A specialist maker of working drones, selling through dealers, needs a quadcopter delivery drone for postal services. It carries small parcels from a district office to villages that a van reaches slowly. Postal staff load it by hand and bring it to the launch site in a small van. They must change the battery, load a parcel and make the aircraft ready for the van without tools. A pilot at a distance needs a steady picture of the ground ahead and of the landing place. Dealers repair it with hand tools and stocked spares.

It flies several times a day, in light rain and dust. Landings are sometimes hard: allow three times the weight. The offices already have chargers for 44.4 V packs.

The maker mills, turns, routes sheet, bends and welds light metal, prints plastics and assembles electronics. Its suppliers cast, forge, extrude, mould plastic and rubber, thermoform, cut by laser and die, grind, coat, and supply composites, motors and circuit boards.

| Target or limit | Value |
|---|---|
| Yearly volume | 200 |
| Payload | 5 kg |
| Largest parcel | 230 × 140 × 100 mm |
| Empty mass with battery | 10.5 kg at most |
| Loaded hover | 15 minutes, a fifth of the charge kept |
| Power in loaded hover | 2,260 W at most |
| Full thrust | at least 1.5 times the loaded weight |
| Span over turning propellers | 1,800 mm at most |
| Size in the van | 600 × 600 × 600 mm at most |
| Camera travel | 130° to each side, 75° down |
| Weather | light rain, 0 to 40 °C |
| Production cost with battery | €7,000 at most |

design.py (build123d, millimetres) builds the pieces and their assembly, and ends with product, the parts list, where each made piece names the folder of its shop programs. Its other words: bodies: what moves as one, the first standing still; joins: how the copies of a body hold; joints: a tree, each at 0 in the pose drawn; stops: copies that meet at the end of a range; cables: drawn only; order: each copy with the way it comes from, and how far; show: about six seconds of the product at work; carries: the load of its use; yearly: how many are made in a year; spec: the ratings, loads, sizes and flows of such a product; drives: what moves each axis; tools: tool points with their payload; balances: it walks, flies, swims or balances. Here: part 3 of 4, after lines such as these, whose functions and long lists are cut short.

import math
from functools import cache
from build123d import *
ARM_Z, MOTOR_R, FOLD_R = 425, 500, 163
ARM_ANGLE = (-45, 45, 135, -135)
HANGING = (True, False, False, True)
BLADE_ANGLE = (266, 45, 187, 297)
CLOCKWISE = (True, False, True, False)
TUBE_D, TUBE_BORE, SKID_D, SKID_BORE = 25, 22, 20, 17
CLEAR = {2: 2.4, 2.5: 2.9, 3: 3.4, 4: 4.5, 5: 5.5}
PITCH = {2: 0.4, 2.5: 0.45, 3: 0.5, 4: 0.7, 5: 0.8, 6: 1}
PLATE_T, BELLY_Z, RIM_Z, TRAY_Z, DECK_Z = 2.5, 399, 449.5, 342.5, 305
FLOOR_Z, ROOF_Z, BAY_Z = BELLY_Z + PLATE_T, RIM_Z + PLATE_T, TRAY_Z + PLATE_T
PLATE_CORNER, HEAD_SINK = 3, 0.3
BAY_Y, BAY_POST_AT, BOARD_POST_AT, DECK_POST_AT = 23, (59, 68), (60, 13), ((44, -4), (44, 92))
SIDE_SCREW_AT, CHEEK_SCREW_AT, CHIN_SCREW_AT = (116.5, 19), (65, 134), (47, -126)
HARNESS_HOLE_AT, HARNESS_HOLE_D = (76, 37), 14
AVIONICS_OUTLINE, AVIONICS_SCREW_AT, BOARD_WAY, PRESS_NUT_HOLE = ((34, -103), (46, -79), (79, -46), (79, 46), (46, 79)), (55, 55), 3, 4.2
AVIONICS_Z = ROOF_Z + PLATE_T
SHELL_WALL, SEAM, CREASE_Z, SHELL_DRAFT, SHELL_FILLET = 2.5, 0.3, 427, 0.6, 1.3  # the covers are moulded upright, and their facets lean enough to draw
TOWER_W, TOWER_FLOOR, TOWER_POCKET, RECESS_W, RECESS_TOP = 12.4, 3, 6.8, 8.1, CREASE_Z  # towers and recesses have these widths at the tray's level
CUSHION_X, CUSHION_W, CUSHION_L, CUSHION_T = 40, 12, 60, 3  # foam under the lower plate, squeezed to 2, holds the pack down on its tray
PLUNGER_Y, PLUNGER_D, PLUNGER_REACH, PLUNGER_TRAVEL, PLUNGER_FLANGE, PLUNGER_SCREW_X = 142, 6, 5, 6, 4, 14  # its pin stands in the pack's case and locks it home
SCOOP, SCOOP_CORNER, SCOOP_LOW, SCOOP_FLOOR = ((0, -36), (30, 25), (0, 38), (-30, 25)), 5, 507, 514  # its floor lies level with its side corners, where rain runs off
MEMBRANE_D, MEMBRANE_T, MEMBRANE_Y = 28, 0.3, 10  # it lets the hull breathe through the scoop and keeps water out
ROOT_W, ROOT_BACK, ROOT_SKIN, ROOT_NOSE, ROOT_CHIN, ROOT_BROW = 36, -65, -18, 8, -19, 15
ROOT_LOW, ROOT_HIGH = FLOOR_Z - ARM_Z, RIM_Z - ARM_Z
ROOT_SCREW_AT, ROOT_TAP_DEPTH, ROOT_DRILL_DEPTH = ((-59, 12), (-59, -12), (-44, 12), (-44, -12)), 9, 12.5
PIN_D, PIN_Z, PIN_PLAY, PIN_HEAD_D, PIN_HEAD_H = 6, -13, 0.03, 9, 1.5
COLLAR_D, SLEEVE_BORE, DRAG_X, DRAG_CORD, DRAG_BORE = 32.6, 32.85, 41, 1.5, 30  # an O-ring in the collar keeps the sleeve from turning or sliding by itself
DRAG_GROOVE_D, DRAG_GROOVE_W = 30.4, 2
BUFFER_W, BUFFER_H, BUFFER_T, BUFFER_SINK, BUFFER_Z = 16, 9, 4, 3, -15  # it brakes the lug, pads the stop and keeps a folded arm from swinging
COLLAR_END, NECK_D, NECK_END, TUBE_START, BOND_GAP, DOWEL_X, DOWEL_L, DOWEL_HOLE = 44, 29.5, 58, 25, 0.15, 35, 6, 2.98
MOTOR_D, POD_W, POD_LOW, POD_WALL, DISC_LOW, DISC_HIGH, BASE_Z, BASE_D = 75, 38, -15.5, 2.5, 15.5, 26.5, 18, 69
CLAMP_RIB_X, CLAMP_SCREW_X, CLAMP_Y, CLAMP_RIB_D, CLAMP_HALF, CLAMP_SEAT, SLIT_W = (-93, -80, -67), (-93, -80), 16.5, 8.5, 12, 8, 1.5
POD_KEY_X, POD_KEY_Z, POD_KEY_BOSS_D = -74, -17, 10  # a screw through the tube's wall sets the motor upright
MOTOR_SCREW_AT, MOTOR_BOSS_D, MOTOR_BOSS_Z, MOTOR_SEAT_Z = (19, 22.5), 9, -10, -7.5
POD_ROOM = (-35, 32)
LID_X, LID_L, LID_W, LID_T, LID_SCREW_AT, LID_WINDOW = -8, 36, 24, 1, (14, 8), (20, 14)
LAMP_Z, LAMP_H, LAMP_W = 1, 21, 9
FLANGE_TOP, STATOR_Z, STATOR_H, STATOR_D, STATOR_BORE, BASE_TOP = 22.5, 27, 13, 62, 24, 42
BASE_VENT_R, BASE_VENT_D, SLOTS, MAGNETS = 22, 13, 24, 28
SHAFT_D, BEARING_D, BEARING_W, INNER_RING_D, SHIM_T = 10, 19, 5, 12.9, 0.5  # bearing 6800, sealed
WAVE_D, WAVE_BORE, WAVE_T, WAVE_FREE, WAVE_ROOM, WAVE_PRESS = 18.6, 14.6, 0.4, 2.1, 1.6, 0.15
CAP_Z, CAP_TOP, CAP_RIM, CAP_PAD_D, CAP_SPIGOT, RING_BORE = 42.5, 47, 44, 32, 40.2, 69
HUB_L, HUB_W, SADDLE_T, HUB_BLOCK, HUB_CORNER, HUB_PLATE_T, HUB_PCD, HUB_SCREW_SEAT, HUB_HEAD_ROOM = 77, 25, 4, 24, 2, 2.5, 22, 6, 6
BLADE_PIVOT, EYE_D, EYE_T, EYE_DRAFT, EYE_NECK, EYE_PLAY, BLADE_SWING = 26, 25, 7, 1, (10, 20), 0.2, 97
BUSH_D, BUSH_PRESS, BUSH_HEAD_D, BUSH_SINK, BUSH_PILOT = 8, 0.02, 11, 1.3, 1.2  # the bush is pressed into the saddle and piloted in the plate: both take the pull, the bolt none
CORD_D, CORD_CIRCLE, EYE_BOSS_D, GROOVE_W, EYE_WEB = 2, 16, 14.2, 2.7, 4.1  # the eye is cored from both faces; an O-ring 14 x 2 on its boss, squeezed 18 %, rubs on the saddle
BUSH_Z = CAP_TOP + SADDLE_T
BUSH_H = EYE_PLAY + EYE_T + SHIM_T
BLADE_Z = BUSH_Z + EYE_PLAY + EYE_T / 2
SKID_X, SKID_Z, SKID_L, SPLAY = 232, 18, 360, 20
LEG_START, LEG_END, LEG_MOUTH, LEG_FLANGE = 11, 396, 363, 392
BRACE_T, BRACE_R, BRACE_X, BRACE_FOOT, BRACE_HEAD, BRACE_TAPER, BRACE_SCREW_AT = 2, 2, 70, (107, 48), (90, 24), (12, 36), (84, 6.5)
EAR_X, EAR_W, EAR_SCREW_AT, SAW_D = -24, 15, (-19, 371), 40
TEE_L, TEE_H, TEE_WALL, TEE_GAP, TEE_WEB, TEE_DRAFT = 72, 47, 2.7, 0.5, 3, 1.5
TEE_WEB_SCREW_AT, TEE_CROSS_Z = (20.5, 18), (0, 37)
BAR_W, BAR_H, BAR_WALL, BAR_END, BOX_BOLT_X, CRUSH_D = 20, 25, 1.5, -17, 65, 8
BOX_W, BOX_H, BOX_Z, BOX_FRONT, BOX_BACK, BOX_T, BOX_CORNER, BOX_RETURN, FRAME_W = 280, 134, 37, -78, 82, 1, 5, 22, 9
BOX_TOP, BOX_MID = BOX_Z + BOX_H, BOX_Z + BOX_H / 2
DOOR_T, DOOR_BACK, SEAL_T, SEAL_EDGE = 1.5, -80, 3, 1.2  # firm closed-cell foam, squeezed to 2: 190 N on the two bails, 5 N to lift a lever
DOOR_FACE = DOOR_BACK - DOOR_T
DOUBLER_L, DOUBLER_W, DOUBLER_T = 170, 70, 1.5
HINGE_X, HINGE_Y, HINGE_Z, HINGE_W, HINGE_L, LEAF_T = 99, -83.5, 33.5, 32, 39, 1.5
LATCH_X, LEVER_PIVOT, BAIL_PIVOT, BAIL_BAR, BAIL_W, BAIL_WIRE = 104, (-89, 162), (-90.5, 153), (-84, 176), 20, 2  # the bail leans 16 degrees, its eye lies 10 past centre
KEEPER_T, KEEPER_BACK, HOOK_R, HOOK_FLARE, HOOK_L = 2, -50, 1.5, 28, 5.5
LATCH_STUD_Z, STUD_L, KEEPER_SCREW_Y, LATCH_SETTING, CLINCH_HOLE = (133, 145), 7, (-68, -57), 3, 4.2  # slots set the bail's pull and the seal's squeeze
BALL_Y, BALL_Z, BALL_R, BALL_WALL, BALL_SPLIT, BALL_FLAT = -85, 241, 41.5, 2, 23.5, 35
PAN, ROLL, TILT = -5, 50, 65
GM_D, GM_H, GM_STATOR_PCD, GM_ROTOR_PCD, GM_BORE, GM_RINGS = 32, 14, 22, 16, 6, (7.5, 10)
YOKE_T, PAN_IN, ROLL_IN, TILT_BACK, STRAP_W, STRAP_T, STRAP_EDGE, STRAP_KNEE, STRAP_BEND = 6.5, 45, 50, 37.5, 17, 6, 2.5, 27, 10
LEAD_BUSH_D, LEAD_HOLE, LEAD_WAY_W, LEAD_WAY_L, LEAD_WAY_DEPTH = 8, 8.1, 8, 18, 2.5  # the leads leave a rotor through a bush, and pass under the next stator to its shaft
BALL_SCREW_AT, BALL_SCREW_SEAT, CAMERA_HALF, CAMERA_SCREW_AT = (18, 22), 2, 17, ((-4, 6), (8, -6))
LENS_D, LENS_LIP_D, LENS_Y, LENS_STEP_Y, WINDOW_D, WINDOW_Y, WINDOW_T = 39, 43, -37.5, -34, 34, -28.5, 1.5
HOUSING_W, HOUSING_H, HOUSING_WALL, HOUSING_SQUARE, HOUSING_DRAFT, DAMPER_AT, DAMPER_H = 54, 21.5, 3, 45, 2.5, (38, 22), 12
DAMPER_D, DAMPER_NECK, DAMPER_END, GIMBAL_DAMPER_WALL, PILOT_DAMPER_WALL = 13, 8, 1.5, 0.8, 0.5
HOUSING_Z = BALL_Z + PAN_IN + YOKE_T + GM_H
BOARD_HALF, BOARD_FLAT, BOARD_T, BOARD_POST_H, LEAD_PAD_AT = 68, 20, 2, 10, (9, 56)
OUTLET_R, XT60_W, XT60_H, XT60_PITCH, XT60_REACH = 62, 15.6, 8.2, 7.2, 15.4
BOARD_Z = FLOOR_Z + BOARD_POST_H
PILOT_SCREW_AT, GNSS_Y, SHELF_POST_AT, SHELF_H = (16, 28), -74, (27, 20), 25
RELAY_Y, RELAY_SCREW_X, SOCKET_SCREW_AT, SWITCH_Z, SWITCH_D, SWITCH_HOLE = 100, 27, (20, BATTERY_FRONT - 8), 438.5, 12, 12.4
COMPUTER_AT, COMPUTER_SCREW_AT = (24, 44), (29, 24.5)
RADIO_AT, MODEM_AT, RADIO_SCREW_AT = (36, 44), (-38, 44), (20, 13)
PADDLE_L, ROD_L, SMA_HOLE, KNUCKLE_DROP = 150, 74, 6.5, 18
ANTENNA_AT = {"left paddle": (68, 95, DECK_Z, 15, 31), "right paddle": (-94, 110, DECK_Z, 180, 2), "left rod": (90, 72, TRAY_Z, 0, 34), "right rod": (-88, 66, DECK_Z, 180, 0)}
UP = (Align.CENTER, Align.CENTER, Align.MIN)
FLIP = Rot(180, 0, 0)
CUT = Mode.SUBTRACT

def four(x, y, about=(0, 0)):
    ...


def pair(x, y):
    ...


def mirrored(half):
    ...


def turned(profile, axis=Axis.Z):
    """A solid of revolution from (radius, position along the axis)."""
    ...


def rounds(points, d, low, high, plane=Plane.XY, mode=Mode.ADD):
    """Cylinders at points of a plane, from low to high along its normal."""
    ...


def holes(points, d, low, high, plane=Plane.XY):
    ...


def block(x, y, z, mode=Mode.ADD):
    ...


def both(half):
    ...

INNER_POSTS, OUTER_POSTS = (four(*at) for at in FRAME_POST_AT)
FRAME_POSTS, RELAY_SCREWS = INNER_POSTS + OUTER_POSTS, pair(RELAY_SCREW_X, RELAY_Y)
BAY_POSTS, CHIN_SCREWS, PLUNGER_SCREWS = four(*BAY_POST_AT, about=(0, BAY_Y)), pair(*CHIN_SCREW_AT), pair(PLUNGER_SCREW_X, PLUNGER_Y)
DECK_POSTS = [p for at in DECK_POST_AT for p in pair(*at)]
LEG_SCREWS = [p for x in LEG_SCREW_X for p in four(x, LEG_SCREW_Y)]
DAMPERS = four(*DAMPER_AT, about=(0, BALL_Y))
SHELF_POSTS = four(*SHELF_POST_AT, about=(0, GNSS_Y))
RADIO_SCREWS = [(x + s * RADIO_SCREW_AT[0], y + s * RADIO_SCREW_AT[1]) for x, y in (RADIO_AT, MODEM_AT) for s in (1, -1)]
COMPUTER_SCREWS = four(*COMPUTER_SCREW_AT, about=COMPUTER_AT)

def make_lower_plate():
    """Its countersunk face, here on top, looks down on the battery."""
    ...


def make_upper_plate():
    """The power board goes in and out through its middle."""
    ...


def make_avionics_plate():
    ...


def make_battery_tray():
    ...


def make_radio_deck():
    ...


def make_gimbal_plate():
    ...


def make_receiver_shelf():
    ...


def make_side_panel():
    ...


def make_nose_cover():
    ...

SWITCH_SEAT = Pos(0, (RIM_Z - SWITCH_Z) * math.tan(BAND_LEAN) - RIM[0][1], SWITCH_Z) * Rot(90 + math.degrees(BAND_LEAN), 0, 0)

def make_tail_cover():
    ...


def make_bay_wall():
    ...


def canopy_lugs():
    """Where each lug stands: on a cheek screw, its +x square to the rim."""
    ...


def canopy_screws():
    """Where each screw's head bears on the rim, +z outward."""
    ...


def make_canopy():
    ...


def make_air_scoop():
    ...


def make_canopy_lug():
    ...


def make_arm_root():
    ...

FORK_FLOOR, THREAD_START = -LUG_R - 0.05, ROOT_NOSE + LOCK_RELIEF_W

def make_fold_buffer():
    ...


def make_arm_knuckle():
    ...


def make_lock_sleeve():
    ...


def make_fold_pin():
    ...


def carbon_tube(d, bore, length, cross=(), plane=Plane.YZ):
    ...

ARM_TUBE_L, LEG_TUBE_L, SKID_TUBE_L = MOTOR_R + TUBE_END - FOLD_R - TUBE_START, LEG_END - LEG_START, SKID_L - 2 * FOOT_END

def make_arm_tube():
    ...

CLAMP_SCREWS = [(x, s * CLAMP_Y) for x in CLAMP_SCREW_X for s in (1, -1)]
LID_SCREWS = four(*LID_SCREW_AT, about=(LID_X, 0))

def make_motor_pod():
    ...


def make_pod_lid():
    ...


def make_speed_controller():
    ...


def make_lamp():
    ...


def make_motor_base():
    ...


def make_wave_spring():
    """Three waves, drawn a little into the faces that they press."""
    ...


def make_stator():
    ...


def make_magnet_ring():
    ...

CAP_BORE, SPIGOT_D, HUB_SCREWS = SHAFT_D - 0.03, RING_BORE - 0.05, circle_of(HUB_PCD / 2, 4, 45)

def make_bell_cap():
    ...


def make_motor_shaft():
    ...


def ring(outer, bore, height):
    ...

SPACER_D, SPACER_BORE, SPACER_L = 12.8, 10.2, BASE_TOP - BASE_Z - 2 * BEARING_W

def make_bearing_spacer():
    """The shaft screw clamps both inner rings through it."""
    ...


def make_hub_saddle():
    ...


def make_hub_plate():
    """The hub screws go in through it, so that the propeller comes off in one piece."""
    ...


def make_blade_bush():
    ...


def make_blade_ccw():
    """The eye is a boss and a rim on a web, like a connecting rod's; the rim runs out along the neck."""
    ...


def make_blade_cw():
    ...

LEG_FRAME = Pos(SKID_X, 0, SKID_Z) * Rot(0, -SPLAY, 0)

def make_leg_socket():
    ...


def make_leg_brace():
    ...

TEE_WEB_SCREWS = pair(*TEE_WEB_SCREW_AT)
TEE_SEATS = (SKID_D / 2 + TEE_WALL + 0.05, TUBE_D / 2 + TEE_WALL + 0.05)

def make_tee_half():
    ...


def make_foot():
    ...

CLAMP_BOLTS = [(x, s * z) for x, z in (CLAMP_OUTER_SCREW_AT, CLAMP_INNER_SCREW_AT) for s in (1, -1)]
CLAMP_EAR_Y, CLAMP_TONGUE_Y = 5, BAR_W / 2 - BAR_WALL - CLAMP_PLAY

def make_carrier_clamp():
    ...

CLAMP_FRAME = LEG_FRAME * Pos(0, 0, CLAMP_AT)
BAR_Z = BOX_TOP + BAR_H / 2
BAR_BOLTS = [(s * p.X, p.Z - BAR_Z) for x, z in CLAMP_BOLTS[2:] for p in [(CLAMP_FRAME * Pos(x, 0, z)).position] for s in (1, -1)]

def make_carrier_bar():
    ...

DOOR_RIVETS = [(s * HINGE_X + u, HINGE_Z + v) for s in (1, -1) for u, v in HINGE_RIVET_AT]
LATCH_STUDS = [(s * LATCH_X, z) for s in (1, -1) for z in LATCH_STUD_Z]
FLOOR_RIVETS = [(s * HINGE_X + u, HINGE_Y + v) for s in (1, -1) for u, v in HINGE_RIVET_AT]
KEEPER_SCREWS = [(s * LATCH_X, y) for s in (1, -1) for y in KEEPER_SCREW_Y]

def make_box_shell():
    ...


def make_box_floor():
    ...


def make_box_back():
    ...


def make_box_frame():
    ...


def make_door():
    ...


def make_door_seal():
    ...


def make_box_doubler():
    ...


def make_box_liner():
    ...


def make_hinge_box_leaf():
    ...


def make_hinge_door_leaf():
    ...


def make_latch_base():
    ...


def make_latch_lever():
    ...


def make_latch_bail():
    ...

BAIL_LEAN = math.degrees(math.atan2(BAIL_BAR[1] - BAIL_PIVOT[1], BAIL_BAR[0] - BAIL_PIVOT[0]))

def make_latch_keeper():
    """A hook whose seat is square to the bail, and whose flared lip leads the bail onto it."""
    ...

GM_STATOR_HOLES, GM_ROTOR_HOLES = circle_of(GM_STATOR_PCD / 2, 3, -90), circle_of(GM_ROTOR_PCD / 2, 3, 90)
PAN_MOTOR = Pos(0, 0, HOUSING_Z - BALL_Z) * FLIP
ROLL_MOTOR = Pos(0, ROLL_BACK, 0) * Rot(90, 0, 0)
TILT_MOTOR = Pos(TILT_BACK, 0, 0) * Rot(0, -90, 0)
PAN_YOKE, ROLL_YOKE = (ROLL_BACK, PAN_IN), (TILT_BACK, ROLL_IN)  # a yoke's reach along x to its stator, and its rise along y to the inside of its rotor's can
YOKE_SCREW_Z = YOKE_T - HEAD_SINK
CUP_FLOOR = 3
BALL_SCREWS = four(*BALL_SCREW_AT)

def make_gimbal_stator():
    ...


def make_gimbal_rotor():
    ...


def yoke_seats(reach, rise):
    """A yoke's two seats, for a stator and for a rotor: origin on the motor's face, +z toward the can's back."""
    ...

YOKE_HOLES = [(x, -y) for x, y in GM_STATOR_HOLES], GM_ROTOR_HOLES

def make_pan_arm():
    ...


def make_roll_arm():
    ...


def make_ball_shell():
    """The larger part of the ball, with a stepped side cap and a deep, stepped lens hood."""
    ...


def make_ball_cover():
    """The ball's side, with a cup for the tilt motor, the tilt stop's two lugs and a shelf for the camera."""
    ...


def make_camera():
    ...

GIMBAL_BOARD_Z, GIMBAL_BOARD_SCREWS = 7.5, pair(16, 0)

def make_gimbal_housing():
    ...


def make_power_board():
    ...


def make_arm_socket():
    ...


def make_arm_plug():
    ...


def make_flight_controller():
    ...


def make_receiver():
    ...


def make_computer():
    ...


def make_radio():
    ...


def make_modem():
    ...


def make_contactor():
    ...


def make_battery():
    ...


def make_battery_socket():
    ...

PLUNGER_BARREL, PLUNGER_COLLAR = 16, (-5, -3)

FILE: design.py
def make_plunger_body():
    low, high = PLUNGER_COLLAR
    with BuildPart() as part:
        with BuildSketch():
            SlotOverall(2 * PLUNGER_SCREW_X + 12, 16)
        extrude(amount=-PLUNGER_FLANGE)
        rounds([(0, 0)], 14, -PLUNGER_BARREL, 0)
        holes([(0, 0)], PLUNGER_D + 0.06, -PLUNGER_BARREL, 0)
        holes([(0, 0)], 9, low - PLUNGER_TRAVEL, high)
        holes(pair(PLUNGER_SCREW_X, 0), CLEAR[3], -PLUNGER_FLANGE, 0)
    return part.part


def make_plunger_pin():
    r, tip, knob, (low, high) = PLUNGER_D / 2, PLATE_T + PLUNGER_REACH, -PLUNGER_BARREL - 0.3, PLUNGER_COLLAR
    return turned([(0, tip), (r - 0.8, tip), (r, tip - 0.8), (r, high), (4.3, high), (4.3, low), (r, low), (r, knob), (6, knob), (6, knob - 5), (10, knob - 8), (10, knob - 11), (8, knob - 13), (0, knob - 13)])


def make_gimbal_board():
    with BuildPart() as part:
        block(both(20), both(16), (0, 1.5))
        block(both(8), (5, 14), (1.5, 3.5))
        holes(GIMBAL_BOARD_SCREWS, 2.5, 0, 1.5)
        holes([(0, 0)], GM_BORE, 0, 1.5)
    return part.part


def make_antenna_base():
    with BuildPart() as part:
        rounds([(0, 0)], 6.35, -2, PLATE_T + 6)
        rounds([(0, 0)], 10, -9, 0)
        rounds([(0, 0)], 5, -KNUCKLE_DROP, -9)
        with Locations((0, 0, -KNUCKLE_DROP)):
            Sphere(4.5)
    return part.part


def thin_nut(flats, d):
    with BuildPart() as part:
        with BuildSketch():
            RegularPolygon(flats / 2, 6, major_radius=False)
        extrude(amount=2)
        holes([(0, 0)], d, 0, 2)
    return part.part


def antenna(length, blade):
    with BuildPart() as part:
        rounds([(0, 0)], 10, -length + 5 if not blade else -30, -2.6)
        if blade:
            with BuildSketch(Plane.XZ):
                Polygon(*mirrored([(10, -length + 10), (8, -32), (4, -26)]), align=None)
                with Locations((0, -length + 10)):
                    Circle(10)
            extrude(amount=3.5, both=True)
        else:
            with Locations((0, 0, -length + 5)):
                Sphere(5)
        Sphere(4.55, mode=CUT)
    return part.part


# ================================================================ standard parts
HEADS = {"ISO4762": {2: (3.8, 2), 3: (5.5, 3), 4: (7, 4)}, "ISO7380": {2.5: (4.7, 1.4), 3: (5.7, 1.65), 4: (7.6, 2.2), 5: (9.5, 2.75), 6: (10.5, 3.3)},
         "ISO10642": {2: (4.48, 1.24), 3: (6.72, 1.86)}, "TAPPING": {2.2: (4.2, 1.8)}}
NUTS = {3: (5.5, 2.4, 4), 5: (8, 4.7, 6.2)}


@cache
def screw(name):
    standard, size = name.split()
    d, length = map(float, size.lstrip("M").split("x"))
    (head, high), r = HEADS[standard][d], d / 2
    crown = {"ISO4762": [(head / 2, 0), (head / 2, 0.9 * high), (0.45 * head, high), (0, high)], "ISO10642": [(head / 2, 0), (0, 0)],
             "ISO7380": [(head / 2, 0), (head / 2, 0.15 * high), (0.43 * head, 0.5 * high), (0.24 * head, high), (0, high)], "TAPPING": [(head / 2, 0), (head / 2, 0.55 * high), (0.33 * head, high), (0, high)]}[standard]
    sunk = standard == "ISO10642"
    body = turned([(0, -length), (0.38 * d, -length), (r, 0.12 * d - length), (r, -high * sunk), *crown])
    with BuildPart() as part:
        add(body)
        with BuildSketch(Plane.XY.offset(0 if sunk else high)):
            RegularPolygon((0.39 if standard == "ISO4762" else 0.32) * d, 6, major_radius=False)
        extrude(amount=-0.55 * high, mode=CUT)
    return part.part


@cache
def locknut(d):
    flats, hexagon, high = NUTS[d]
    with BuildPart() as part:
        with BuildSketch():
            RegularPolygon(flats / 2, 6, major_radius=False)
        extrude(amount=hexagon)
        rounds([(0, 0)], flats - 0.4, hexagon, high)
        holes([(0, 0)], d, 0, high)
    return part.part


@cache
def rivet(grip):
    return turned([(0, 1.8), (1.6, 1.35), (2.6, 0), (1.5, 0), (1.5, -grip), (2.6, -grip), (1.6, -grip - 1.35), (0, -grip - 1.8)])


def standoff(length):
    return ring(6, 3, length)  # drawn tapped right through


def press_nut(body, shank, length):
    return turned([(1.5, 1.5), (body / 2, 1.5), (body / 2, 0), (shank / 2, 0), (shank / 2, -length), (1.5, -length)])


def grommet(hole, panel):
    bore, seat, lip = hole / 2 - 2, hole / 2, hole / 2 + 1.2
    return turned([(bore, -1.2), (seat, -1.2), (lip, -0.5), (lip, 0), (seat, 0), (seat, panel), (lip, panel), (lip, panel + 0.5), (seat, panel + 1.2), (bore, panel + 1.2)])


def make_dowel():
    return turned([(0, 0), (1.2, 0), (1.5, 0.3), (1.5, DOWEL_L - 0.3), (1.2, DOWEL_L), (0, DOWEL_L)])


def make_insert():
    return turned([(1.5, -4), (2, -4), (2, 0), (1.5, 0)])


def make_damper(wall):
    """A vented, hollow barrel between a stud and a tapped insert."""
    r, neck, low, high, tap = DAMPER_D / 2, DAMPER_NECK / 2, DAMPER_END, DAMPER_H - DAMPER_END, DAMPER_H - 6.5
    with BuildPart() as part:
        with BuildSketch(Plane.XZ):
            with BuildLine():
                Polyline((neck, high), (neck + 1, high), (neck + 1, DAMPER_H), (1.5, DAMPER_H), (1.5, tap), (0, tap), (0, tap - 0.5), (2.1, tap - 0.5), (2.1, high), (neck - 2 * wall, high))
                ThreePointArc((neck - 2 * wall, high), (r - wall, DAMPER_H / 2), (neck - 2 * wall, low))
                Polyline((neck - 2 * wall, low), (0, low), (0, -8), (1.5, -8), (1.5, 0), (neck + 1, 0), (neck + 1, low), (neck, low))
                ThreePointArc((neck, low), (r, DAMPER_H / 2), (neck, high))
            make_face()
        revolve(axis=Axis.Z)
        holes([(0, DAMPER_H / 2)], 1, neck, r + 1, Plane.XZ)
    return part.part


def make_switch():
    with BuildPart() as part:
        rounds([(0, 0)], SWITCH_D, -14, 0)
        rounds([(0, 0)], SWITCH_D + 2, 0, 1.5)
        rounds([(0, 0)], 8, 1.5, 2.5)
        block(both(3), both(0.3), (-19, -14))
    return part.part


# ================================================================ where everything stands
def spread(points, z, turn=Location()):
    return [Pos(x, y, z) * turn for x, y in points]


def each(frames, places):
    return [frame * place for frame in frames for place in places]


ALONG_X, FACING_FRONT, FACING_BACK, HALF_TURN = Rot(0, 90, 0), Rot(90, 0, 0), Rot(-90, 0, 0), Rot(0, 0, 180)
SIDES = [Location(), HALF_TURN]
ARMS = [Rot(0, 0, a) * Pos(FOLD_R, 0, ARM_Z) for a in ARM_ANGLE]
PODS = [arm * Pos(MOTOR_R - FOLD_R, 0, 0) * Rot(180 * hanging, 0, 0) for arm, hanging in zip(ARMS, HANGING)]
ROTORS = [pod * Rot(0, 0, (blade - arm) * (-1 if hanging else 1)) for pod, blade, arm, hanging in zip(PODS, BLADE_ANGLE, ARM_ANGLE, HANGING)]
PIVOTS = each(ROTORS, [side * Pos(BLADE_PIVOT, 0, 0) for side in SIDES])
BLADES = [pivot * Pos(0, 0, BLADE_Z) * Rot(180 * HANGING[k // 2], 0, 0) for k, pivot in enumerate(PIVOTS)]
LEGS, CLAMPS = each(SIDES, [LEG_FRAME]), each(SIDES, [CLAMP_FRAME])
PANNED = Pos(0, BALL_Y, BALL_Z) * Rot(0, 0, PAN)
ROLLED = PANNED * Rot(0, -ROLL, 0)
TILTED = ROLLED * Rot(TILT, 0, 0)
STATORS = [Pos(0, BALL_Y, BALL_Z) * PAN_MOTOR, PANNED * ROLL_MOTOR, ROLLED * TILT_MOTOR]
GIMBAL_ROTORS = [PANNED * PAN_MOTOR, ROLLED * ROLL_MOTOR * Rot(0, 0, 90), TILTED * TILT_MOTOR]
YOKES = (PANNED * Plane.YZ.location, *PAN_YOKE), (ROLLED, *ROLL_YOKE)
HOUSING = Pos(0, BALL_Y, HOUSING_Z)
GIMBAL_PLATE_Z, SHELF_Z = HOUSING_Z + HOUSING_H, AVIONICS_Z + SHELF_H
LATCHES, HINGES = spread(pair(LATCH_X, 0), 0), spread(pair(HINGE_X, HINGE_Y), HINGE_Z)
ANTENNAS, WHIP_LEAN = [Pos(x, y, z) * Rot(0, 0, heading) for x, y, z, heading, _ in ANTENNA_AT.values()], [row[-1] for row in ANTENNA_AT.values()]
WHIPS = [at * Pos(0, 0, -KNUCKLE_DROP) * Rot(0, -lean, 0) for at, lean in zip(ANTENNAS, WHIP_LEAN)]
TEE_BOLTS = [(TEE_GAP / 2 + TEE_WEB, y, z) for y, z in TEE_WEB_SCREWS]
OUTLETS = [Rot(0, 0, a) * Pos(OUTLET_R, 0, BOARD_Z + BOARD_T + XT60_H / 2) for a in ARM_ANGLE]
HOUSING_CORNERS = four(HOUSING_SQUARE / 2, HOUSING_SQUARE / 2, (0, BALL_Y))

AT = {
    # frame
    "Lower plate": [Pos(0, 0, FLOOR_Z) * Rot(0, 180, 0)], "Upper plate": [Pos(0, 0, RIM_Z)], "Battery tray": [Pos(0, 0, TRAY_Z)], "Radio deck": [Pos(0, 0, DECK_Z)],
    "Frame post": spread(FRAME_POSTS, FLOOR_Z), "Bay post": spread(BAY_POSTS, BAY_Z), "Deck post": spread(DECK_POSTS, DECK_Z + PLATE_T),
    "Board post": spread(four(*BOARD_POST_AT), FLOOR_Z), "Shelf post": spread(SHELF_POSTS, AVIONICS_Z),
    "Avionics plate": [Pos(0, 0, ROOF_Z)], "Avionics screw": spread(four(*AVIONICS_SCREW_AT), AVIONICS_Z), "Press nut": spread(four(*AVIONICS_SCREW_AT), RIM_Z, FLIP),
    "Harness grommet": spread(four(*HARNESS_HOLE_AT), BELLY_Z),
    "Lower post screw": spread(OUTER_POSTS, BELLY_Z, FLIP), "Belly screw": spread(INNER_POSTS, BELLY_Z + HEAD_SINK, FLIP), "Upper post screw": spread(FRAME_POSTS, ROOF_Z),
    "Bay screw": spread(BAY_POSTS, FLOOR_Z), "Tray screw": spread(BAY_POSTS, TRAY_Z, FLIP),
    "Sunk screw": spread(DAMPERS + DECK_POSTS, BAY_Z - HEAD_SINK), "Deck screw": spread(DECK_POSTS, DECK_Z, FLIP),
    "Bay wall": each([Pos(0, BAY_Y, BAY_Z)], SIDES), "Battery cushion": spread(pair(CUSHION_X, BAY_Y), BELLY_Z, FLIP),
    "Plunger body": [Pos(0, PLUNGER_Y, TRAY_Z)], "Plunger pin": [Pos(0, PLUNGER_Y, TRAY_Z)],
    "Plunger screw": spread(PLUNGER_SCREWS, BAY_Z - HEAD_SINK), "Plunger nut": spread(PLUNGER_SCREWS, TRAY_Z - PLUNGER_FLANGE, FLIP),
    # shells
    "Side panel": SIDES, "Nose cover": SIDES[:1], "Tail cover": SIDES[1:], "Canopy": SIDES[:1], "Air scoop": SIDES[:1], "Vent membrane": [Pos(0, MEMBRANE_Y, SCOOP_LOW) * FLIP],
    "Panel screw": spread(four(*SIDE_SCREW_AT), RECESS_TOP, FLIP), "Panel nut": spread(four(*SIDE_SCREW_AT), ROOF_Z),
    "Cheek screw": spread(four(*CHEEK_SCREW_AT), RECESS_TOP, FLIP), "Canopy lug": canopy_lugs(), "Canopy screw": canopy_screws(),
    "Chin insert": spread(CHIN_SCREWS, BAY_Z, FLIP), "Chin screw": spread(CHIN_SCREWS, TRAY_Z, FLIP),
    # arms
    "Arm root": ARMS, "Arm knuckle": ARMS, "Lock sleeve": ARMS, "Arm tube": each(ARMS, [Pos(TUBE_START, 0, 0) * ALONG_X]),

    "Tube pin": each(ARMS, [turn * Pos(DOWEL_X, 0, COLLAR_D / 2 - 0.2 - DOWEL_L) for turn in (Location(), FLIP)]), "Sleeve ring": each(ARMS, [Pos(DRAG_X, 0, 0) * ALONG_X]),
    "Fold buffer": each(ARMS, [Pos(FORK_FLOOR - BUFFER_SINK, 0, BUFFER_Z) * Plane.YZ.location]),
    "Lower root screw": each(ARMS, spread(ROOT_SCREW_AT, ROOT_LOW - PLATE_T, FLIP)), "Upper root screw": each(ARMS, spread(ROOT_SCREW_AT, ROOT_HIGH + PLATE_T)),
    "Fold pin": each(ARMS, [Pos(0, ROOT_W / 2, PIN_Z) * FACING_BACK]), "Pin screw": each(ARMS, [Pos(0, -ROOT_W / 2, PIN_Z) * FACING_FRONT]),
    # pods and motors
    "Motor pod": PODS, "Pod lid": each(PODS, [Pos(LID_X, 0, POD_LOW - LID_T)]), "Lid screw": each(PODS, spread(LID_SCREWS, POD_LOW - LID_T, FLIP)),
    "Speed controller": each(PODS, [Pos(LID_X, 0, POD_LOW + POD_WALL)]), "Lamp": each(PODS, [Pos(POD_ROOM[1], 0, LAMP_Z)]),
    "Pod clamp screw": each(PODS, spread(CLAMP_SCREWS, -CLAMP_SEAT, FLIP)), "Motor screw": each(PODS, spread(four(*MOTOR_SCREW_AT), MOTOR_SEAT_Z, FLIP)),
    "Pod key screw": each(PODS, [Pos(POD_KEY_X, 0, POD_KEY_Z) * FLIP]), "Phase grommet": each(PODS, [Pos(-BASE_VENT_R, 0, BASE_Z)]),
    "Motor base": PODS, "Stator": each(PODS, [Pos(0, 0, STATOR_Z)]), "Wave spring": each(PODS, [Pos(0, 0, BASE_Z + BEARING_W)]),
    "Bearing outer ring": each(PODS, [Pos(0, 0, BASE_Z), Pos(0, 0, BASE_TOP - BEARING_W)]), "Bearing inner ring": each(PODS, [Pos(0, 0, BASE_Z), Pos(0, 0, BASE_TOP - BEARING_W)]),
    "Bearing spacer": each(ROTORS, [Pos(0, 0, BASE_Z + BEARING_W)]), "Bell shim": each(ROTORS, [Pos(0, 0, BASE_TOP)]), "Motor shaft": ROTORS, "Bell cap": ROTORS,
    "Magnet ring": each(ROTORS, [Pos(0, 0, STATOR_Z)]), "Shaft washer": each(ROTORS, [Pos(0, 0, BASE_Z - 1.6)]), "Shaft screw": each(ROTORS, [Pos(0, 0, BASE_Z - 1.6) * FLIP]),
    # propellers
    "Hub saddle": each(ROTORS, [Pos(0, 0, CAP_TOP)]), "Hub screw": each(ROTORS, spread(HUB_SCREWS, CAP_TOP + HUB_SCREW_SEAT)), "Hub plate": each(ROTORS, [Pos(0, 0, BUSH_Z + BUSH_H)]),
    "Blade bush": each(PIVOTS, [Pos(0, 0, CAP_TOP + BUSH_SINK)]), "Friction ring": each(PIVOTS, [Pos(0, 0, (BUSH_Z + BLADE_Z - EYE_WEB / 2) / 2)]), "Blade shim": each(PIVOTS, [Pos(0, 0, BLADE_Z + EYE_T / 2)]),
    "Blade bolt": each(PIVOTS, [Pos(0, 0, BUSH_Z + BUSH_H + HUB_PLATE_T)]),
    "Blade CW": [b for k, b in enumerate(BLADES) if CLOCKWISE[k // 2]], "Blade CCW": [b for k, b in enumerate(BLADES) if not CLOCKWISE[k // 2]],
    # landing gear and carrier
    "Leg brace": each(SIDES, [Pos(0, 0, FLOOR_Z)]), "Brace nut": spread(four(*BRACE_SCREW_AT), RIM_Z - BRACE_T, FLIP), "Brace screw": spread(four(*BRACE_SCREW_AT), ROOF_Z),
    "Leg socket": LEGS, "Leg socket screw": each(SIDES, spread([p for p in LEG_SCREWS if p[0] > 0], FLOOR_Z + BRACE_T)), "Leg clamp screw": each(LEGS, [Pos(EAR_SCREW_AT[0], -EAR_W / 2, EAR_SCREW_AT[1]) * FACING_FRONT]),
    "Leg tube": each(LEGS, [Pos(0, 0, LEG_START)]), "Skid tube": each(LEGS, [Pos(0, SKID_TUBE_L / 2, 0) * FACING_FRONT]), "Tee half": each(LEGS, SIDES),
    "Foot": each(LEGS, each(SIDES, [Pos(0, SKID_L / 2, 0) * FACING_FRONT])),
    "Tee screw": each(LEGS, [Pos(*p) * ALONG_X for p in TEE_BOLTS]), "Skid bolt": each(LEGS, [Pos(TEE_SEATS[0], 0, TEE_CROSS_Z[0]) * ALONG_X]), "Leg bolt": each(LEGS, [Pos(TEE_SEATS[1], 0, TEE_CROSS_Z[1]) * ALONG_X]),
    "Tee nut": each(LEGS, [HALF_TURN * Pos(*p) * ALONG_X for p in TEE_BOLTS + [(seat, 0, z) for seat, z in zip(TEE_SEATS, TEE_CROSS_Z)]]),
    "Carrier clamp": each(CLAMPS, [Location(), FLIP]), "Carrier bar": [Pos(0, 0, BAR_Z)],
    "Ear screw": [Pos((c * Pos(x, 0, z)).position) * Pos(0, -CLAMP_EAR_Y, 0) * FACING_FRONT for c in CLAMPS for x, z in CLAMP_BOLTS[:2]],
    "Bar screw": [Pos(x, -BAR_W / 2, BAR_Z + z) * FACING_FRONT for x, z in BAR_BOLTS],
    "Carrier nut": [Pos((c * Pos(x, 0, z)).position) * Pos(0, CLAMP_EAR_Y if x > 0 else BAR_W / 2, 0) * FACING_BACK for c in CLAMPS for x, z in CLAMP_BOLTS],
    # parcel box
    "Box shell": SIDES[:1], "Box floor": [Pos(0, 0, BOX_Z)], "Box back": [Pos(0, BOX_BACK, BOX_MID) * FACING_FRONT], "Box frame": [Pos(0, BOX_FRONT + BOX_T, BOX_MID) * FACING_FRONT],
    "Box doubler": [Pos(0, 0, BOX_TOP - BOX_T - DOUBLER_T)], "Box liner": [Pos(0, 0, BOX_Z + BOX_T)],
    "Crush sleeve": spread(pair(BOX_BOLT_X, 0), BOX_TOP + BAR_WALL), "Box bolt": spread(pair(BOX_BOLT_X, 0), BOX_TOP + BAR_H), "Box nut": spread(pair(BOX_BOLT_X, 0), BOX_TOP - BOX_T - DOUBLER_T, FLIP),
    "Door": [Pos(0, DOOR_BACK, BOX_MID) * FACING_FRONT], "Door seal": [Pos(0, DOOR_BACK + SEAL_T, BOX_MID) * FACING_FRONT],
    "Hinge box leaf": HINGES, "Hinge door leaf": HINGES, "Latch base": LATCHES, "Latch lever": LATCHES, "Latch keeper": LATCHES,
    "Latch bail": each(LATCHES, [Pos(0, *BAIL_PIVOT) * Rot(BAIL_LEAN, 0, 0)]),
    "Door rivet": [Pos(x, DOOR_FACE - LEAF_T, z) * FACING_FRONT for x, z in DOOR_RIVETS], "Latch nut": [Pos(x, DOOR_BACK, z) * FACING_BACK for x, z in LATCH_STUDS],
    "Box rivet": spread(FLOOR_RIVETS, BOX_Z - LEAF_T, FLIP), "Keeper nut": spread(KEEPER_SCREWS, BOX_TOP - BOX_T, FLIP), "Keeper screw": spread(KEEPER_SCREWS, BOX_TOP + KEEPER_T),
    # gimbal
    "Gimbal plate": [Pos(0, BALL_Y, GIMBAL_PLATE_Z)], "Gimbal housing": [HOUSING], "Gimbal board": [HOUSING * Pos(0, 0, GIMBAL_BOARD_Z)],
    "Gimbal board screw": each([HOUSING], spread(GIMBAL_BOARD_SCREWS, GIMBAL_BOARD_Z + 1.5)),
    "Housing insert": spread(HOUSING_CORNERS, GIMBAL_PLATE_Z), "Housing screw": spread(HOUSING_CORNERS, GIMBAL_PLATE_Z + PLATE_T),
    "Gimbal damper": spread(DAMPERS, TRAY_Z - DAMPER_H), "Damper nut": spread(DAMPERS, GIMBAL_PLATE_Z, FLIP),
    "Gimbal stator": STATORS, "Gimbal rotor": GIMBAL_ROTORS,
    "Stator screw": each(STATORS[:1], spread(GM_STATOR_HOLES, -HOUSING_WALL, FLIP)), "Rotor screw": each(GIMBAL_ROTORS[2:], spread(GM_ROTOR_HOLES, GM_H + CUP_FLOOR)),
    "Yoke screw": [frame * seat * place for frame, reach, rise in YOKES for seat, points in zip(yoke_seats(reach, rise), YOKE_HOLES) for place in spread(points, YOKE_SCREW_Z)],
    "Lead bush": [frame * yoke_seats(*sizes)[1] for frame, *sizes in YOKES], "Pan arm": [YOKES[0][0]], "Roll arm": [ROLLED], "Ball shell": [TILTED], "Ball cover": [TILTED], "Camera": [TILTED], "Camera window": [TILTED * Pos(0, WINDOW_Y, 0) * FACING_FRONT],
    "Camera screw": each([TILTED], spread(CAMERA_SCREW_AT, -CAMERA_HALF - 3, FLIP)), "Ball screw": [TILTED * Pos(BALL_SPLIT + BALL_SCREW_SEAT, y, z) * ALONG_X for y, z in BALL_SCREWS],
    # electronics
    "Power board": [Pos(0, 0, BOARD_Z)], "Board post screw": spread(four(*BOARD_POST_AT), BELLY_Z, FLIP), "Board screw": spread(four(*BOARD_POST_AT), BOARD_Z + BOARD_T),
    "Arm socket": OUTLETS, "Arm plug": OUTLETS,
    "Contactor": [Pos(0, RELAY_Y, FLOOR_Z)], "Contactor screw": spread(RELAY_SCREWS, BELLY_Z + HEAD_SINK, FLIP),
    "Safety switch": [HALF_TURN * SWITCH_SEAT], "Switch nut": [HALF_TURN * SWITCH_SEAT * Pos(0, 0, -SHELL_WALL) * FLIP],
    "Battery": [Pos(0, 0, BAY_Z)], "Battery socket": [Pos(0, 0, BELLY_Z)], "Battery socket screw": spread(pair(*SOCKET_SCREW_AT), FLOOR_Z),
    "Flight controller": [Pos(0, 0, AVIONICS_Z + DAMPER_H)], "Controller damper": spread(four(*PILOT_SCREW_AT), AVIONICS_Z + DAMPER_H, FLIP),
    "Roof screw": spread(four(*PILOT_SCREW_AT) + SHELF_POSTS, ROOF_Z, FLIP),
    "Receiver shelf": [Pos(0, GNSS_Y, SHELF_Z)], "Shelf screw": spread(SHELF_POSTS, SHELF_Z + PLATE_T), "Satellite receiver": [Pos(0, GNSS_Y, SHELF_Z + PLATE_T)], "Receiver screw": spread(pair(15, GNSS_Y), SHELF_Z, FLIP),
    "Mission computer": [Pos(*COMPUTER_AT, DECK_Z + PLATE_T)], "Computer screw": spread(COMPUTER_SCREWS, DECK_Z, FLIP),
    "Radio": [Pos(*RADIO_AT, DECK_Z) * FLIP], "Modem": [Pos(*MODEM_AT, DECK_Z) * FLIP], "Radio screw": spread(RADIO_SCREWS, DECK_Z + PLATE_T),
    "Antenna base": ANTENNAS, "Antenna nut": each(ANTENNAS, [Pos(0, 0, PLATE_T)]), "Paddle antenna": WHIPS[:2], "Rod antenna": WHIPS[2:],
}

SCREWS = {
    "ISO7380 M3x8": ("Lower post screw", "Upper post screw", "Bay screw", "Tray screw", "Deck screw", "Chin screw", "Housing screw", "Battery socket screw", "Roof screw", "Shelf screw", "Receiver screw", "Radio screw",
                     "Avionics screw", "Brace screw"),
    "ISO7380 M3x6": ("Board post screw", "Board screw", "Pod key screw", "Keeper screw"),
    "ISO7380 M3x16": ("Ear screw",), "ISO7380 M3x25": ("Bar screw",), "ISO7380 M3x12": ("Tee screw",), "ISO7380 M3x30": ("Skid bolt",), "ISO7380 M3x35": ("Leg bolt",),
    "ISO7380 M4x10": ("Lower root screw", "Upper root screw", "Leg socket screw"), "ISO7380 M4x6": ("Pin screw",), "ISO4762 M4x10": ("Blade bolt",), "ISO10642 M3x12": ("Plunger screw",),
    "ISO7380 M2.5x8": ("Lid screw", "Canopy screw", "Computer screw"), "ISO7380 M5x35": ("Box bolt",), "ISO7380 M6x10": ("Shaft screw",), "ISO10642 M3x8": ("Sunk screw", "Belly screw", "Contactor screw"),
    "ISO4762 M3x16": ("Pod clamp screw",), "ISO4762 M3x30": ("Motor screw", "Cheek screw", "Panel screw"), "ISO4762 M3x10": ("Hub screw",),
    "ISO4762 M4x14": ("Leg clamp screw",), "ISO4762 M2x6": ("Stator screw", "Rotor screw", "Camera screw"), "ISO10642 M2x10": ("Yoke screw",), "TAPPING 2.2x6.5": ("Gimbal board screw", "Ball screw"),
}
SCREW_OF = {piece: size for size, pieces in SCREWS.items() for piece in pieces}


def placed(piece, shape=None):
    shape = screw(SCREW_OF[piece]) if shape is None else shape
    return [shape.moved(place) for place in AT[piece]]


if __name__ == "__main__":
    assembly = Compound(children=[
        *placed("Lower plate", make_lower_plate()),  # Lower plate
        *placed("Upper plate", make_upper_plate()),  # Upper plate
        *placed("Battery tray", make_battery_tray()),  # Battery tray
        *placed("Radio deck", make_radio_deck()),  # Radio deck
        *placed("Frame post", standoff(RIM_Z - FLOOR_Z)),  # Frame post
        *placed("Bay post", standoff(BELLY_Z - BAY_Z)),  # Bay post
        *placed("Deck post", standoff(TRAY_Z - DECK_Z - PLATE_T)),  # Deck post
        *placed("Board post", standoff(BOARD_POST_H)),  # Board post
        *placed("Shelf post", standoff(SHELF_H)),  # Shelf post
        *placed("Avionics plate", make_avionics_plate()),  # Avionics plate
        *placed("Avionics screw"),  # Avionics screw
        *placed("Press nut", press_nut(5.6, PRESS_NUT_HOLE + 0.04, 1.5)),  # Press nut
        *placed("Harness grommet", grommet(HARNESS_HOLE_D, PLATE_T)),  # Harness grommet
        *placed("Lower post screw"),  # Lower post screw
        *placed("Belly screw"),  # Belly screw
        *placed("Upper post screw"),  # Upper post screw
        *placed("Bay screw"),  # Bay screw
        *placed("Tray screw"),  # Tray screw
        *placed("Sunk screw"),  # Sunk screw
        *placed("Deck screw"),  # Deck screw
        *placed("Bay wall", make_bay_wall()),  # Bay wall
        *placed("Side panel", make_side_panel()),  # Side panel
        *placed("Nose cover", make_nose_cover()),  # Nose cover
        *placed("Tail cover", make_tail_cover()),  # Tail cover
        *placed("Canopy", make_canopy()),  # Canopy
        *placed("Air scoop", make_air_scoop()),  # Air scoop
        *placed("Vent membrane", Cylinder(MEMBRANE_D / 2, MEMBRANE_T, align=UP)),  # Vent membrane
        *placed("Panel screw"),  # Panel screw
        *placed("Panel nut", locknut(3)),  # Panel nut
        *placed("Cheek screw"),  # Cheek screw
        *placed("Canopy lug", make_canopy_lug()),  # Canopy lug
        *placed("Canopy screw"),  # Canopy screw
        *placed("Chin insert", make_insert()),  # Chin insert
        *placed("Chin screw"),  # Chin screw
        *placed("Battery cushion", Box(CUSHION_W, CUSHION_L, CUSHION_T, align=UP)),  # Battery cushion
        *placed("Plunger body", make_plunger_body()),  # Plunger body
        *placed("Plunger pin", make_plunger_pin()),  # Plunger pin
        *placed("Plunger screw"),  # Plunger screw
        *placed("Plunger nut", locknut(3)),  # Plunger nut
        *placed("Arm root", make_arm_root()),  # Arm root
        *placed("Arm knuckle", make_arm_knuckle()),  # Arm knuckle
        *placed("Lock sleeve", make_lock_sleeve()),  # Lock sleeve
        *placed("Sleeve ring", Torus((DRAG_GROOVE_D + SLEEVE_BORE) / 4, DRAG_CORD / 2)),  # Sleeve ring
        *placed("Fold buffer", make_fold_buffer()),  # Fold buffer
        *placed("Arm tube", make_arm_tube()),  # Arm tube
        *placed("Tube pin", make_dowel()),  # Tube pin
        *placed("Lower root screw"),  # Lower root screw
        *placed("Upper root screw"),  # Upper root screw
        *placed("Fold pin", make_fold_pin()),  # Fold pin
        *placed("Pin screw"),  # Pin screw
        *placed("Motor pod", make_motor_pod()),  # Motor pod
        *placed("Pod lid", make_pod_lid()),  # Pod lid
        *placed("Lid screw"),  # Lid screw
        *placed("Speed controller", make_speed_controller()),  # Speed controller
        *placed("Lamp", make_lamp()),  # Lamp
        *placed("Pod clamp screw"),  # Pod clamp screw
        *placed("Pod key screw"),  # Pod key screw
        *placed("Phase grommet", grommet(BASE_VENT_D, FLANGE_TOP - BASE_Z)),  # Phase grommet
        *placed("Motor screw"),  # Motor screw
        *placed("Motor base", make_motor_base()),  # Motor base
        *placed("Stator", make_stator()),  # Stator
        *placed("Bearing outer ring", ring(BEARING_D, INNER_RING_D + 0.2, BEARING_W)),  # Bearing outer ring
        *placed("Bearing inner ring", ring(INNER_RING_D, SHAFT_D, BEARING_W)),  # Bearing inner ring
        *placed("Bearing spacer", make_bearing_spacer()),  # Bearing spacer
        *placed("Wave spring", make_wave_spring()),  # Wave spring
        *placed("Bell shim", ring(SPACER_D, SHAFT_D + 0.1, SHIM_T)),  # Bell shim
        *placed("Motor shaft", make_motor_shaft()),  # Motor shaft
        *placed("Bell cap", make_bell_cap()),  # Bell cap
        *placed("Magnet ring", make_magnet_ring()),  # Magnet ring
        *placed("Shaft washer", ring(12, 6.4, 1.6)),  # Shaft washer
        *placed("Shaft screw"),  # Shaft screw
        *placed("Hub saddle", make_hub_saddle()),  # Hub saddle
        *placed("Hub screw"),  # Hub screw
        *placed("Hub plate", make_hub_plate()),  # Hub plate
        *placed("Blade bush", make_blade_bush()),  # Blade bush
        *placed("Blade shim", ring(22, BUSH_D + 0.2, SHIM_T)),  # Blade shim
        *placed("Friction ring", Torus(CORD_CIRCLE / 2, CORD_D / 2)),  # Friction ring
        *placed("Blade bolt"),  # Blade bolt
        *placed("Blade CW", make_blade_cw()),  # Blade CW
        *placed("Blade CCW", make_blade_ccw()),  # Blade CCW
        *placed("Leg socket", make_leg_socket()),  # Leg socket
        *placed("Leg socket screw"),  # Leg socket screw
        *placed("Leg brace", make_leg_brace()),  # Leg brace
        *placed("Brace nut", press_nut(6.3, CLINCH_HOLE, 0.9)),  # Brace nut
        *placed("Brace screw"),  # Brace screw
        *placed("Leg clamp screw"),  # Leg clamp screw
        *placed("Leg tube", carbon_tube(TUBE_D, TUBE_BORE, LEG_TUBE_L, [(TEE_CROSS_Z[1] - LEG_START, 3.2)])),  # Leg tube
        *placed("Skid tube", carbon_tube(SKID_D, SKID_BORE, SKID_TUBE_L, [(SKID_TUBE_L / 2, 3.2)])),  # Skid tube
        *placed("Tee half", make_tee_half()),  # Tee half
        *placed("Foot", make_foot()),  # Foot
        *placed("Tee screw"),  # Tee screw
        *placed("Skid bolt"),  # Skid bolt
        *placed("Leg bolt"),  # Leg bolt
        *placed("Tee nut", locknut(3)),  # Tee nut
        *placed("Carrier clamp", make_carrier_clamp()),  # Carrier clamp
        *placed("Carrier bar", make_carrier_bar()),  # Carrier bar
        *placed("Ear screw"),  # Ear screw
        *placed("Bar screw"),  # Bar screw
        *placed("Carrier nut", locknut(3)),  # Carrier nut
        *placed("Box shell", make_box_shell()),  # Box shell
        *placed("Box floor", make_box_floor()),  # Box floor
        *placed("Box back", make_box_back()),  # Box back
        *placed("Box frame", make_box_frame()),  # Box frame
        *placed("Box doubler", make_box_doubler()),  # Box doubler
        *placed("Box liner", make_box_liner()),  # Box liner
        *placed("Crush sleeve", ring(CRUSH_D, 5.2, BAR_H - BAR_WALL)),  # Crush sleeve
        *placed("Box bolt"),  # Box bolt
        *placed("Box nut", locknut(5)),  # Box nut
        *placed("Door", make_door()),  # Door
        *placed("Door seal", make_door_seal()),  # Door seal
        *placed("Hinge box leaf", make_hinge_box_leaf()),  # Hinge box leaf
        *placed("Hinge door leaf", make_hinge_door_leaf()),  # Hinge door leaf
        *placed("Latch base", make_latch_base()),  # Latch base
        *placed("Latch lever", make_latch_lever()),  # Latch lever
        *placed("Latch keeper", make_latch_keeper()),  # Latch keeper
        *placed("Latch bail", make_latch_bail()),  # Latch bail
        *placed("Latch nut", locknut(3)),  # Latch nut
        *placed("Keeper nut", press_nut(6.3, CLINCH_HOLE, 0.9)),  # Keeper nut
        *placed("Keeper screw"),  # Keeper screw
        *placed("Door rivet", rivet(DOOR_T + LEAF_T)),  # Door rivet
        *placed("Box rivet", rivet(BOX_T + LEAF_T)),  # Box rivet
        *placed("Gimbal plate", make_gimbal_plate()),  # Gimbal plate
        *placed("Gimbal housing", make_gimbal_housing()),  # Gimbal housing
        *placed("Gimbal board", make_gimbal_board()),  # Gimbal board
        *placed("Gimbal board screw"),  # Gimbal board screw
        *placed("Housing insert", make_insert()),  # Housing insert
        *placed("Housing screw"),  # Housing screw
        *placed("Gimbal damper", make_damper(GIMBAL_DAMPER_WALL)),  # Gimbal damper
        *placed("Damper nut", locknut(3)),  # Damper nut
        *placed("Gimbal stator", make_gimbal_stator()),  # Gimbal stator
        *placed("Gimbal rotor", make_gimbal_rotor()),  # Gimbal rotor
        *placed("Stator screw"),  # Stator screw
        *placed("Rotor screw"),  # Rotor screw
        *placed("Yoke screw"),  # Yoke screw
        *placed("Lead bush", ring(LEAD_BUSH_D, GM_BORE, YOKE_T)),  # Lead bush
        *placed("Pan arm", make_pan_arm()),  # Pan arm
        *placed("Roll arm", make_roll_arm()),  # Roll arm
        *placed("Ball shell", make_ball_shell()),  # Ball shell
        *placed("Ball cover", make_ball_cover()),  # Ball cover
        *placed("Camera", make_camera()),  # Camera
        *placed("Camera window", Cylinder(WINDOW_D / 2, WINDOW_T, align=UP)),  # Camera window
        *placed("Camera screw"),  # Camera screw
        *placed("Ball screw"),  # Ball screw
        *placed("Power board", make_power_board()),  # Power board
        *placed("Board screw"),  # Board screw
        *placed("Board post screw"),  # Board post screw
        *placed("Arm socket", make_arm_socket()),  # Arm socket
        *placed("Arm plug", make_arm_plug()),  # Arm plug
        *placed("Contactor", make_contactor()),  # Contactor
        *placed("Contactor screw"),  # Contactor screw
        *placed("Safety switch", make_switch()),  # Safety switch
        *placed("Switch nut", thin_nut(14, SWITCH_D)),  # Switch nut
        *placed("Battery", make_battery()),  # Battery
        *placed("Battery socket", make_battery_socket()),  # Battery socket
        *placed("Battery socket screw"),  # Battery socket screw
        *placed("Flight controller", make_flight_controller()),  # Flight controller
        *placed("Controller damper", make_damper(PILOT_DAMPER_WALL)),  # Controller damper
        *placed("Roof screw"),  # Roof screw
        *placed("Receiver shelf", make_receiver_shelf()),  # Receiver shelf
        *placed("Shelf screw"),  # Shelf screw
        *placed("Satellite receiver", make_receiver()),  # Satellite receiver
        *placed("Receiver screw"),  # Receiver screw
        *placed("Mission computer", make_computer()),  # Mission computer
        *placed("Computer screw"),  # Computer screw
        *placed("Radio", make_radio()),  # Radio
        *placed("Modem", make_modem()),  # Modem
        *placed("Radio screw"),  # Radio screw
        *placed("Antenna base", make_antenna_base()),  # Antenna base
        *placed("Antenna nut", thin_nut(8, 6.35)),  # Antenna nut
        *placed("Paddle antenna", antenna(PADDLE_L, True)),  # Paddle antenna
        *placed("Rod antenna", antenna(ROD_L, False)),  # Rod antenna
    ])


# ================================================================ the product
def copies(*pieces, k=0, of=1):
    """The names of all copies of these pieces, or of the k-th of so many equal shares."""
    return [f"{piece}-{i + 1}" for piece in pieces for n in [len(AT[piece])] for i in range(k * n // of, (k + 1) * n // of)]


def xyz(vector):
    return [round(v, 3) for v in vector]


def point(frame, x=0.0, y=0.0, z=0.0):
    return xyz((frame * Pos(x, y, z)).position)


def way(frame, x=0.0, y=0.0, z=1.0):
    return [round(v, 6) for v in (frame * Pos(x, y, z)).position - frame.position]


def tapped(d, points, z0, z1, male=False, pitch=None):
    return [{"male": male, "d": d, "pitch": pitch or PITCH[d], "from": [x, y, z0], "to": [x, y, z1]} for x, y in points]


def post(length):
    return {"bought": f"round aluminium standoff M3 x {length:g}, female both ends" + ", faced to length" * bool(length % 5), "material": "aluminium 6061-T6", "finish": BLACK_METAL, "threads": tapped(3, [(0, 0)], 0, length)}


def unit(name, grams, finish="#1b1c1f plastic", material="ABS", **more):
    return {"bought": name, "grams": grams, "finish": finish, "material": material, **more}


BLACK_METAL, BLACK, GREY, CARBON, WHITE, BRIGHT = "#202226 anodised aluminium", "#1b1c1f plastic", "#2c2f34 plastic", "#1f2124 plastic", "#f4f4f6 paint", "stainless steel"
LAMINATE, ALLOY, SHEET, STAINLESS, NYLON = "phenolic laminate", "aluminium 6061-T6", "aluminium 5052-H32", "stainless steel 303", "PA6-GF30"
MADE = {
    (LAMINATE, CARBON): ("Lower plate", "Upper plate", "Battery tray", "Radio deck", "Gimbal plate", "Receiver shelf", "Avionics plate"),
    ("ASA", BLACK): ("Side panel", "Nose cover", "Tail cover", "Bay wall", "Air scoop", "Gimbal housing"),
    ("ASA", "#f6f6f8 plastic"): ("Canopy",),
    ("resin", "#26292e paint"): ("Ball shell",),  # a tough resin, painted against sunlight
    ("ASA", "#26292e paint"): ("Ball cover",),  # it carries the warm camera and the tilt motor, and is painted to match the shell
    (ALLOY, BLACK_METAL): ("Arm root", "Arm knuckle", "Lock sleeve", "Motor base", "Bell cap", "Hub saddle", "Hub plate", "Leg socket", "Canopy lug"),
    ("aluminium A356", "#1e2023 paint"): ("Motor pod",),
    ("aluminium A356", "#3a3d42 paint"): ("Pan arm", "Roll arm"),
    (SHEET, BLACK_METAL): ("Pod lid",),
    (STAINLESS, BRIGHT): ("Fold pin", "Motor shaft", "Bearing spacer", "Blade bush"),
    (NYLON, GREY): ("Blade CW", "Blade CCW", "Tee half"),
    ("rubber EPDM", "black rubber"): ("Foot", "Fold buffer"),
    (ALLOY, WHITE): ("Carrier clamp", "Carrier bar"),
    (SHEET, WHITE): ("Box shell", "Box floor", "Box back", "Box frame", "Door"),
    (SHEET, "aluminium"): ("Box doubler", "Leg brace"),
    ("foam", "dark grey foam"): ("Door seal", "Box liner"),
    ("FR4", "green plastic"): ("Power board",),
}
MOTOR = "frameless brushless motor 6213 (wound stator and magnet ring), 24N28P, 160 rpm/V, 44 V, 36 A peak"
GIMBAL_MOTOR = "brushless gimbal motor 32 x 14, 12 V, 0.1 N m peak, hollow shaft, with bearings and magnetic encoder"
LATCH, HINGE, PADDLE = "stainless toggle latch 65 mm with wire bail and two M3 studs", "round-ended hinge 32 x 78 with 90 degree stop", "swivel antenna with friction knuckle and SMA bulkhead, 2 dBi"
PLUNGER = f"stainless indexing plunger with flange and rest position, pin {PLUNGER_D}, stroke {PLUNGER_TRAVEL}, spring 20 N"
DAMPER_THREADS = tapped(3, [(0, 0)], DAMPER_H, DAMPER_H - 6.5) + tapped(3, [(0, 0)], 0, -8, True)
PIECES = {
    **{name: {"folder": name.lower().replace(" ", "_"), "material": material, "finish": finish} for (material, finish), names in MADE.items() for name in names},
    **{name: {"bought": size, "finish": BRIGHT if size[3] == "7" else "blackened steel"} for name, size in SCREW_OF.items()},
    **{name: {"bought": "ISO10511 M3"} for name in ("Panel nut", "Tee nut", "Carrier nut", "Damper nut", "Latch nut", "Plunger nut")},
    "Box nut": {"bought": "ISO7040 M5"}, "Chin insert": {"bought": "INSERT M3x4"}, "Housing insert": {"bought": "INSERT M3x4"}, "Tube pin": {"bought": f"ISO2338 3x{DOWEL_L}"},
    "Door rivet": {"bought": f"RIVET 3x{DOOR_T + LEAF_T:g}"}, "Box rivet": {"bought": f"RIVET 3x{BOX_T + LEAF_T:g}"},

    "Bearing outer ring": {"bought": "BEARING 6800"}, "Bearing inner ring": {"bought": "BEARING 6800"}, "Shaft washer": {"bought": "ISO7089 M6"},
    "Friction ring": {"bought": f"ORING {CORD_CIRCLE - CORD_D}x{CORD_D}"}, "Sleeve ring": {"bought": f"ORING {DRAG_BORE}x{DRAG_CORD}"}, "Keeper nut": {"bought": "CLINCH M3"}, "Brace nut": {"bought": "CLINCH M3"},
    "Wave spring": unit(f"wave spring for a {BEARING_D} mm bearing, {WAVE_FREE} high when free, 50 N at {WAVE_ROOM}", 0.3, BRIGHT, "stainless spring steel 301", flexible=True),
    "Plunger body": unit(PLUNGER, 24, BRIGHT, STAINLESS), "Plunger pin": unit(PLUNGER, 11, "#1b1c1f plastic", STAINLESS),
    "Vent membrane": unit(f"self-adhesive vent membrane on a polyester carrier, {MEMBRANE_D} mm, IP67", 0.2, "white plastic", "PET"),
    "Safety switch": unit("latching push switch 12 mm, IP65, 60 V 2 A", 6, "red plastic", threads=tapped(SWITCH_D, [(0, 0)], 0, -14, True, 0.75)),
    "Switch nut": unit("panel nut M12 x 0.75", 1, BRIGHT, "stainless steel 304", threads=tapped(SWITCH_D, [(0, 0)], 0, 2, pitch=0.75)),
    "Frame post": post(RIM_Z - FLOOR_Z), "Bay post": post(BELLY_Z - BAY_Z), "Deck post": post(TRAY_Z - DECK_Z - PLATE_T), "Shelf post": post(SHELF_H),
    "Crush sleeve": unit(f"aluminium spacer {CRUSH_D} x 5.2, faced to {BAR_H - BAR_WALL:g}", 1.8, "aluminium", ALLOY),
    "Board post": unit(f"round stainless standoff M3 x {BOARD_POST_H}, female both ends", 1.7, BRIGHT, STAINLESS, threads=tapped(3, [(0, 0)], 0, BOARD_POST_H)),
    "Press nut": unit("broaching press nut M3 for laminate, knurled shank", 0.3, BRIGHT, STAINLESS, threads=tapped(3, [(0, 0)], 1.5, -1.5)),
    "Harness grommet": unit(f"open grommet {HARNESS_HOLE_D - 4} x {HARNESS_HOLE_D} x {PLATE_T}", 0.6, "black rubber", "rubber"),
    "Phase grommet": unit(f"open silicone grommet {BASE_VENT_D - 4} x {BASE_VENT_D} x {FLANGE_TOP - BASE_Z}", 0.7, "black rubber", "silicone"),
    "Battery cushion": unit(f"self-adhesive foam strip with slip film, {CUSHION_W} x {CUSHION_L} x {CUSHION_T}", 0.4, "dark grey foam", "foam"),
    "Bell shim": unit(f"shim ring {SHAFT_D} x {SPACER_D} x {SHIM_T}", 0.2, BRIGHT, "stainless steel 304"), "Blade shim": unit(f"PTFE thrust washer {BUSH_D} x 22 x {SHIM_T}", 0.4, "white plastic", "PTFE"),
    "Arm tube": unit(f"carbon fibre tube 25 x 22 x {ARM_TUBE_L}, cut and cross-drilled", 44, CARBON, "carbon fibre"), "Leg tube": unit(f"carbon fibre tube 25 x 22 x {LEG_TUBE_L}, cut and cross-drilled", 66, CARBON, "carbon fibre"),
    "Skid tube": unit(f"carbon fibre tube 20 x 17 x {SKID_TUBE_L}, cut and cross-drilled", 47, CARBON, "carbon fibre"),
    "Stator": unit(MOTOR, 190, "copper", "copper"), "Magnet ring": unit(MOTOR, 115, "blackened steel", "mild steel S235"),
    "Speed controller": unit("potted brushless speed controller (ESC) 12S 60 A, IP67, with CAN, lamp output and potted-in leads", 48, threads=tapped(2.5, four(*LID_SCREW_AT), 0, 6)),
    "Lamp": unit("LED navigation lamp 12 V 1 W", 2, "#e8ecef plastic", "PC"),
    "Hinge box leaf": unit(HINGE, 13, "black paint", "stainless steel 304"), "Hinge door leaf": unit(HINGE, 13, "black paint", "stainless steel 304"),
    "Latch base": unit(LATCH, 7, BRIGHT, "stainless steel 304", threads=[{"male": True, "d": 3, "pitch": PITCH[3], "from": [0, DOOR_FACE, z], "to": [0, DOOR_FACE + STUD_L, z]} for z in LATCH_STUD_Z]),
    "Latch lever": unit(LATCH, 12, BRIGHT, "stainless steel 304"),
    "Latch bail": unit(LATCH, 2, BRIGHT, "stainless spring steel 301"), "Latch keeper": unit("stainless latch keeper 14 mm, slotted", 7, BRIGHT, "stainless steel 304"),
    "Gimbal stator": unit(GIMBAL_MOTOR, 24, BLACK_METAL, ALLOY, threads=tapped(2, GM_STATOR_HOLES, 0, 4.5)),
    "Gimbal rotor": unit(GIMBAL_MOTOR, 14, BLACK_METAL, ALLOY, threads=tapped(2, GM_ROTOR_HOLES, GM_H, GM_H - 4.2)),
    **{name: unit(f"hollow silicone ball damper {DAMPER_D} x {DAMPER_H}, {rate} N/mm, M3 male and female", 2, "black rubber", "silicone", threads=DAMPER_THREADS)
       for name, rate in (("Gimbal damper", 1.3), ("Controller damper", 0.6))},
    "Lead bush": unit(f"nylon cable bush {GM_BORE} x {LEAD_BUSH_D} x {YOKE_T}", 0.2, BLACK, "PA6"),
    "Gimbal board": unit("three-axis gimbal controller 12 V with motor drivers", 9, "green plastic", "FR4"),
    "Camera": unit("block camera 1080p, 10x zoom, 12 V 3 W, with inertial sensor", 75, threads=tapped(2, CAMERA_SCREW_AT, -CAMERA_HALF, 4.5 - CAMERA_HALF)),
    "Camera window": unit(f"coated glass window {WINDOW_D} x {WINDOW_T}", 3.4, "clear", "glass"),
    # 710 Wh in 1.57 litres and 3.2 kg: 450 Wh/l and 220 Wh/kg with the case. Hover draws 3.2 C.
    "Battery": unit("hard-cased lithium-ion battery pack of high-energy pouch cells, 12S 44.4 V 16 Ah, 80 A (160 A for 30 s), with protection, thermistor and recessed contacts", 3200, "#303338 plastic"),
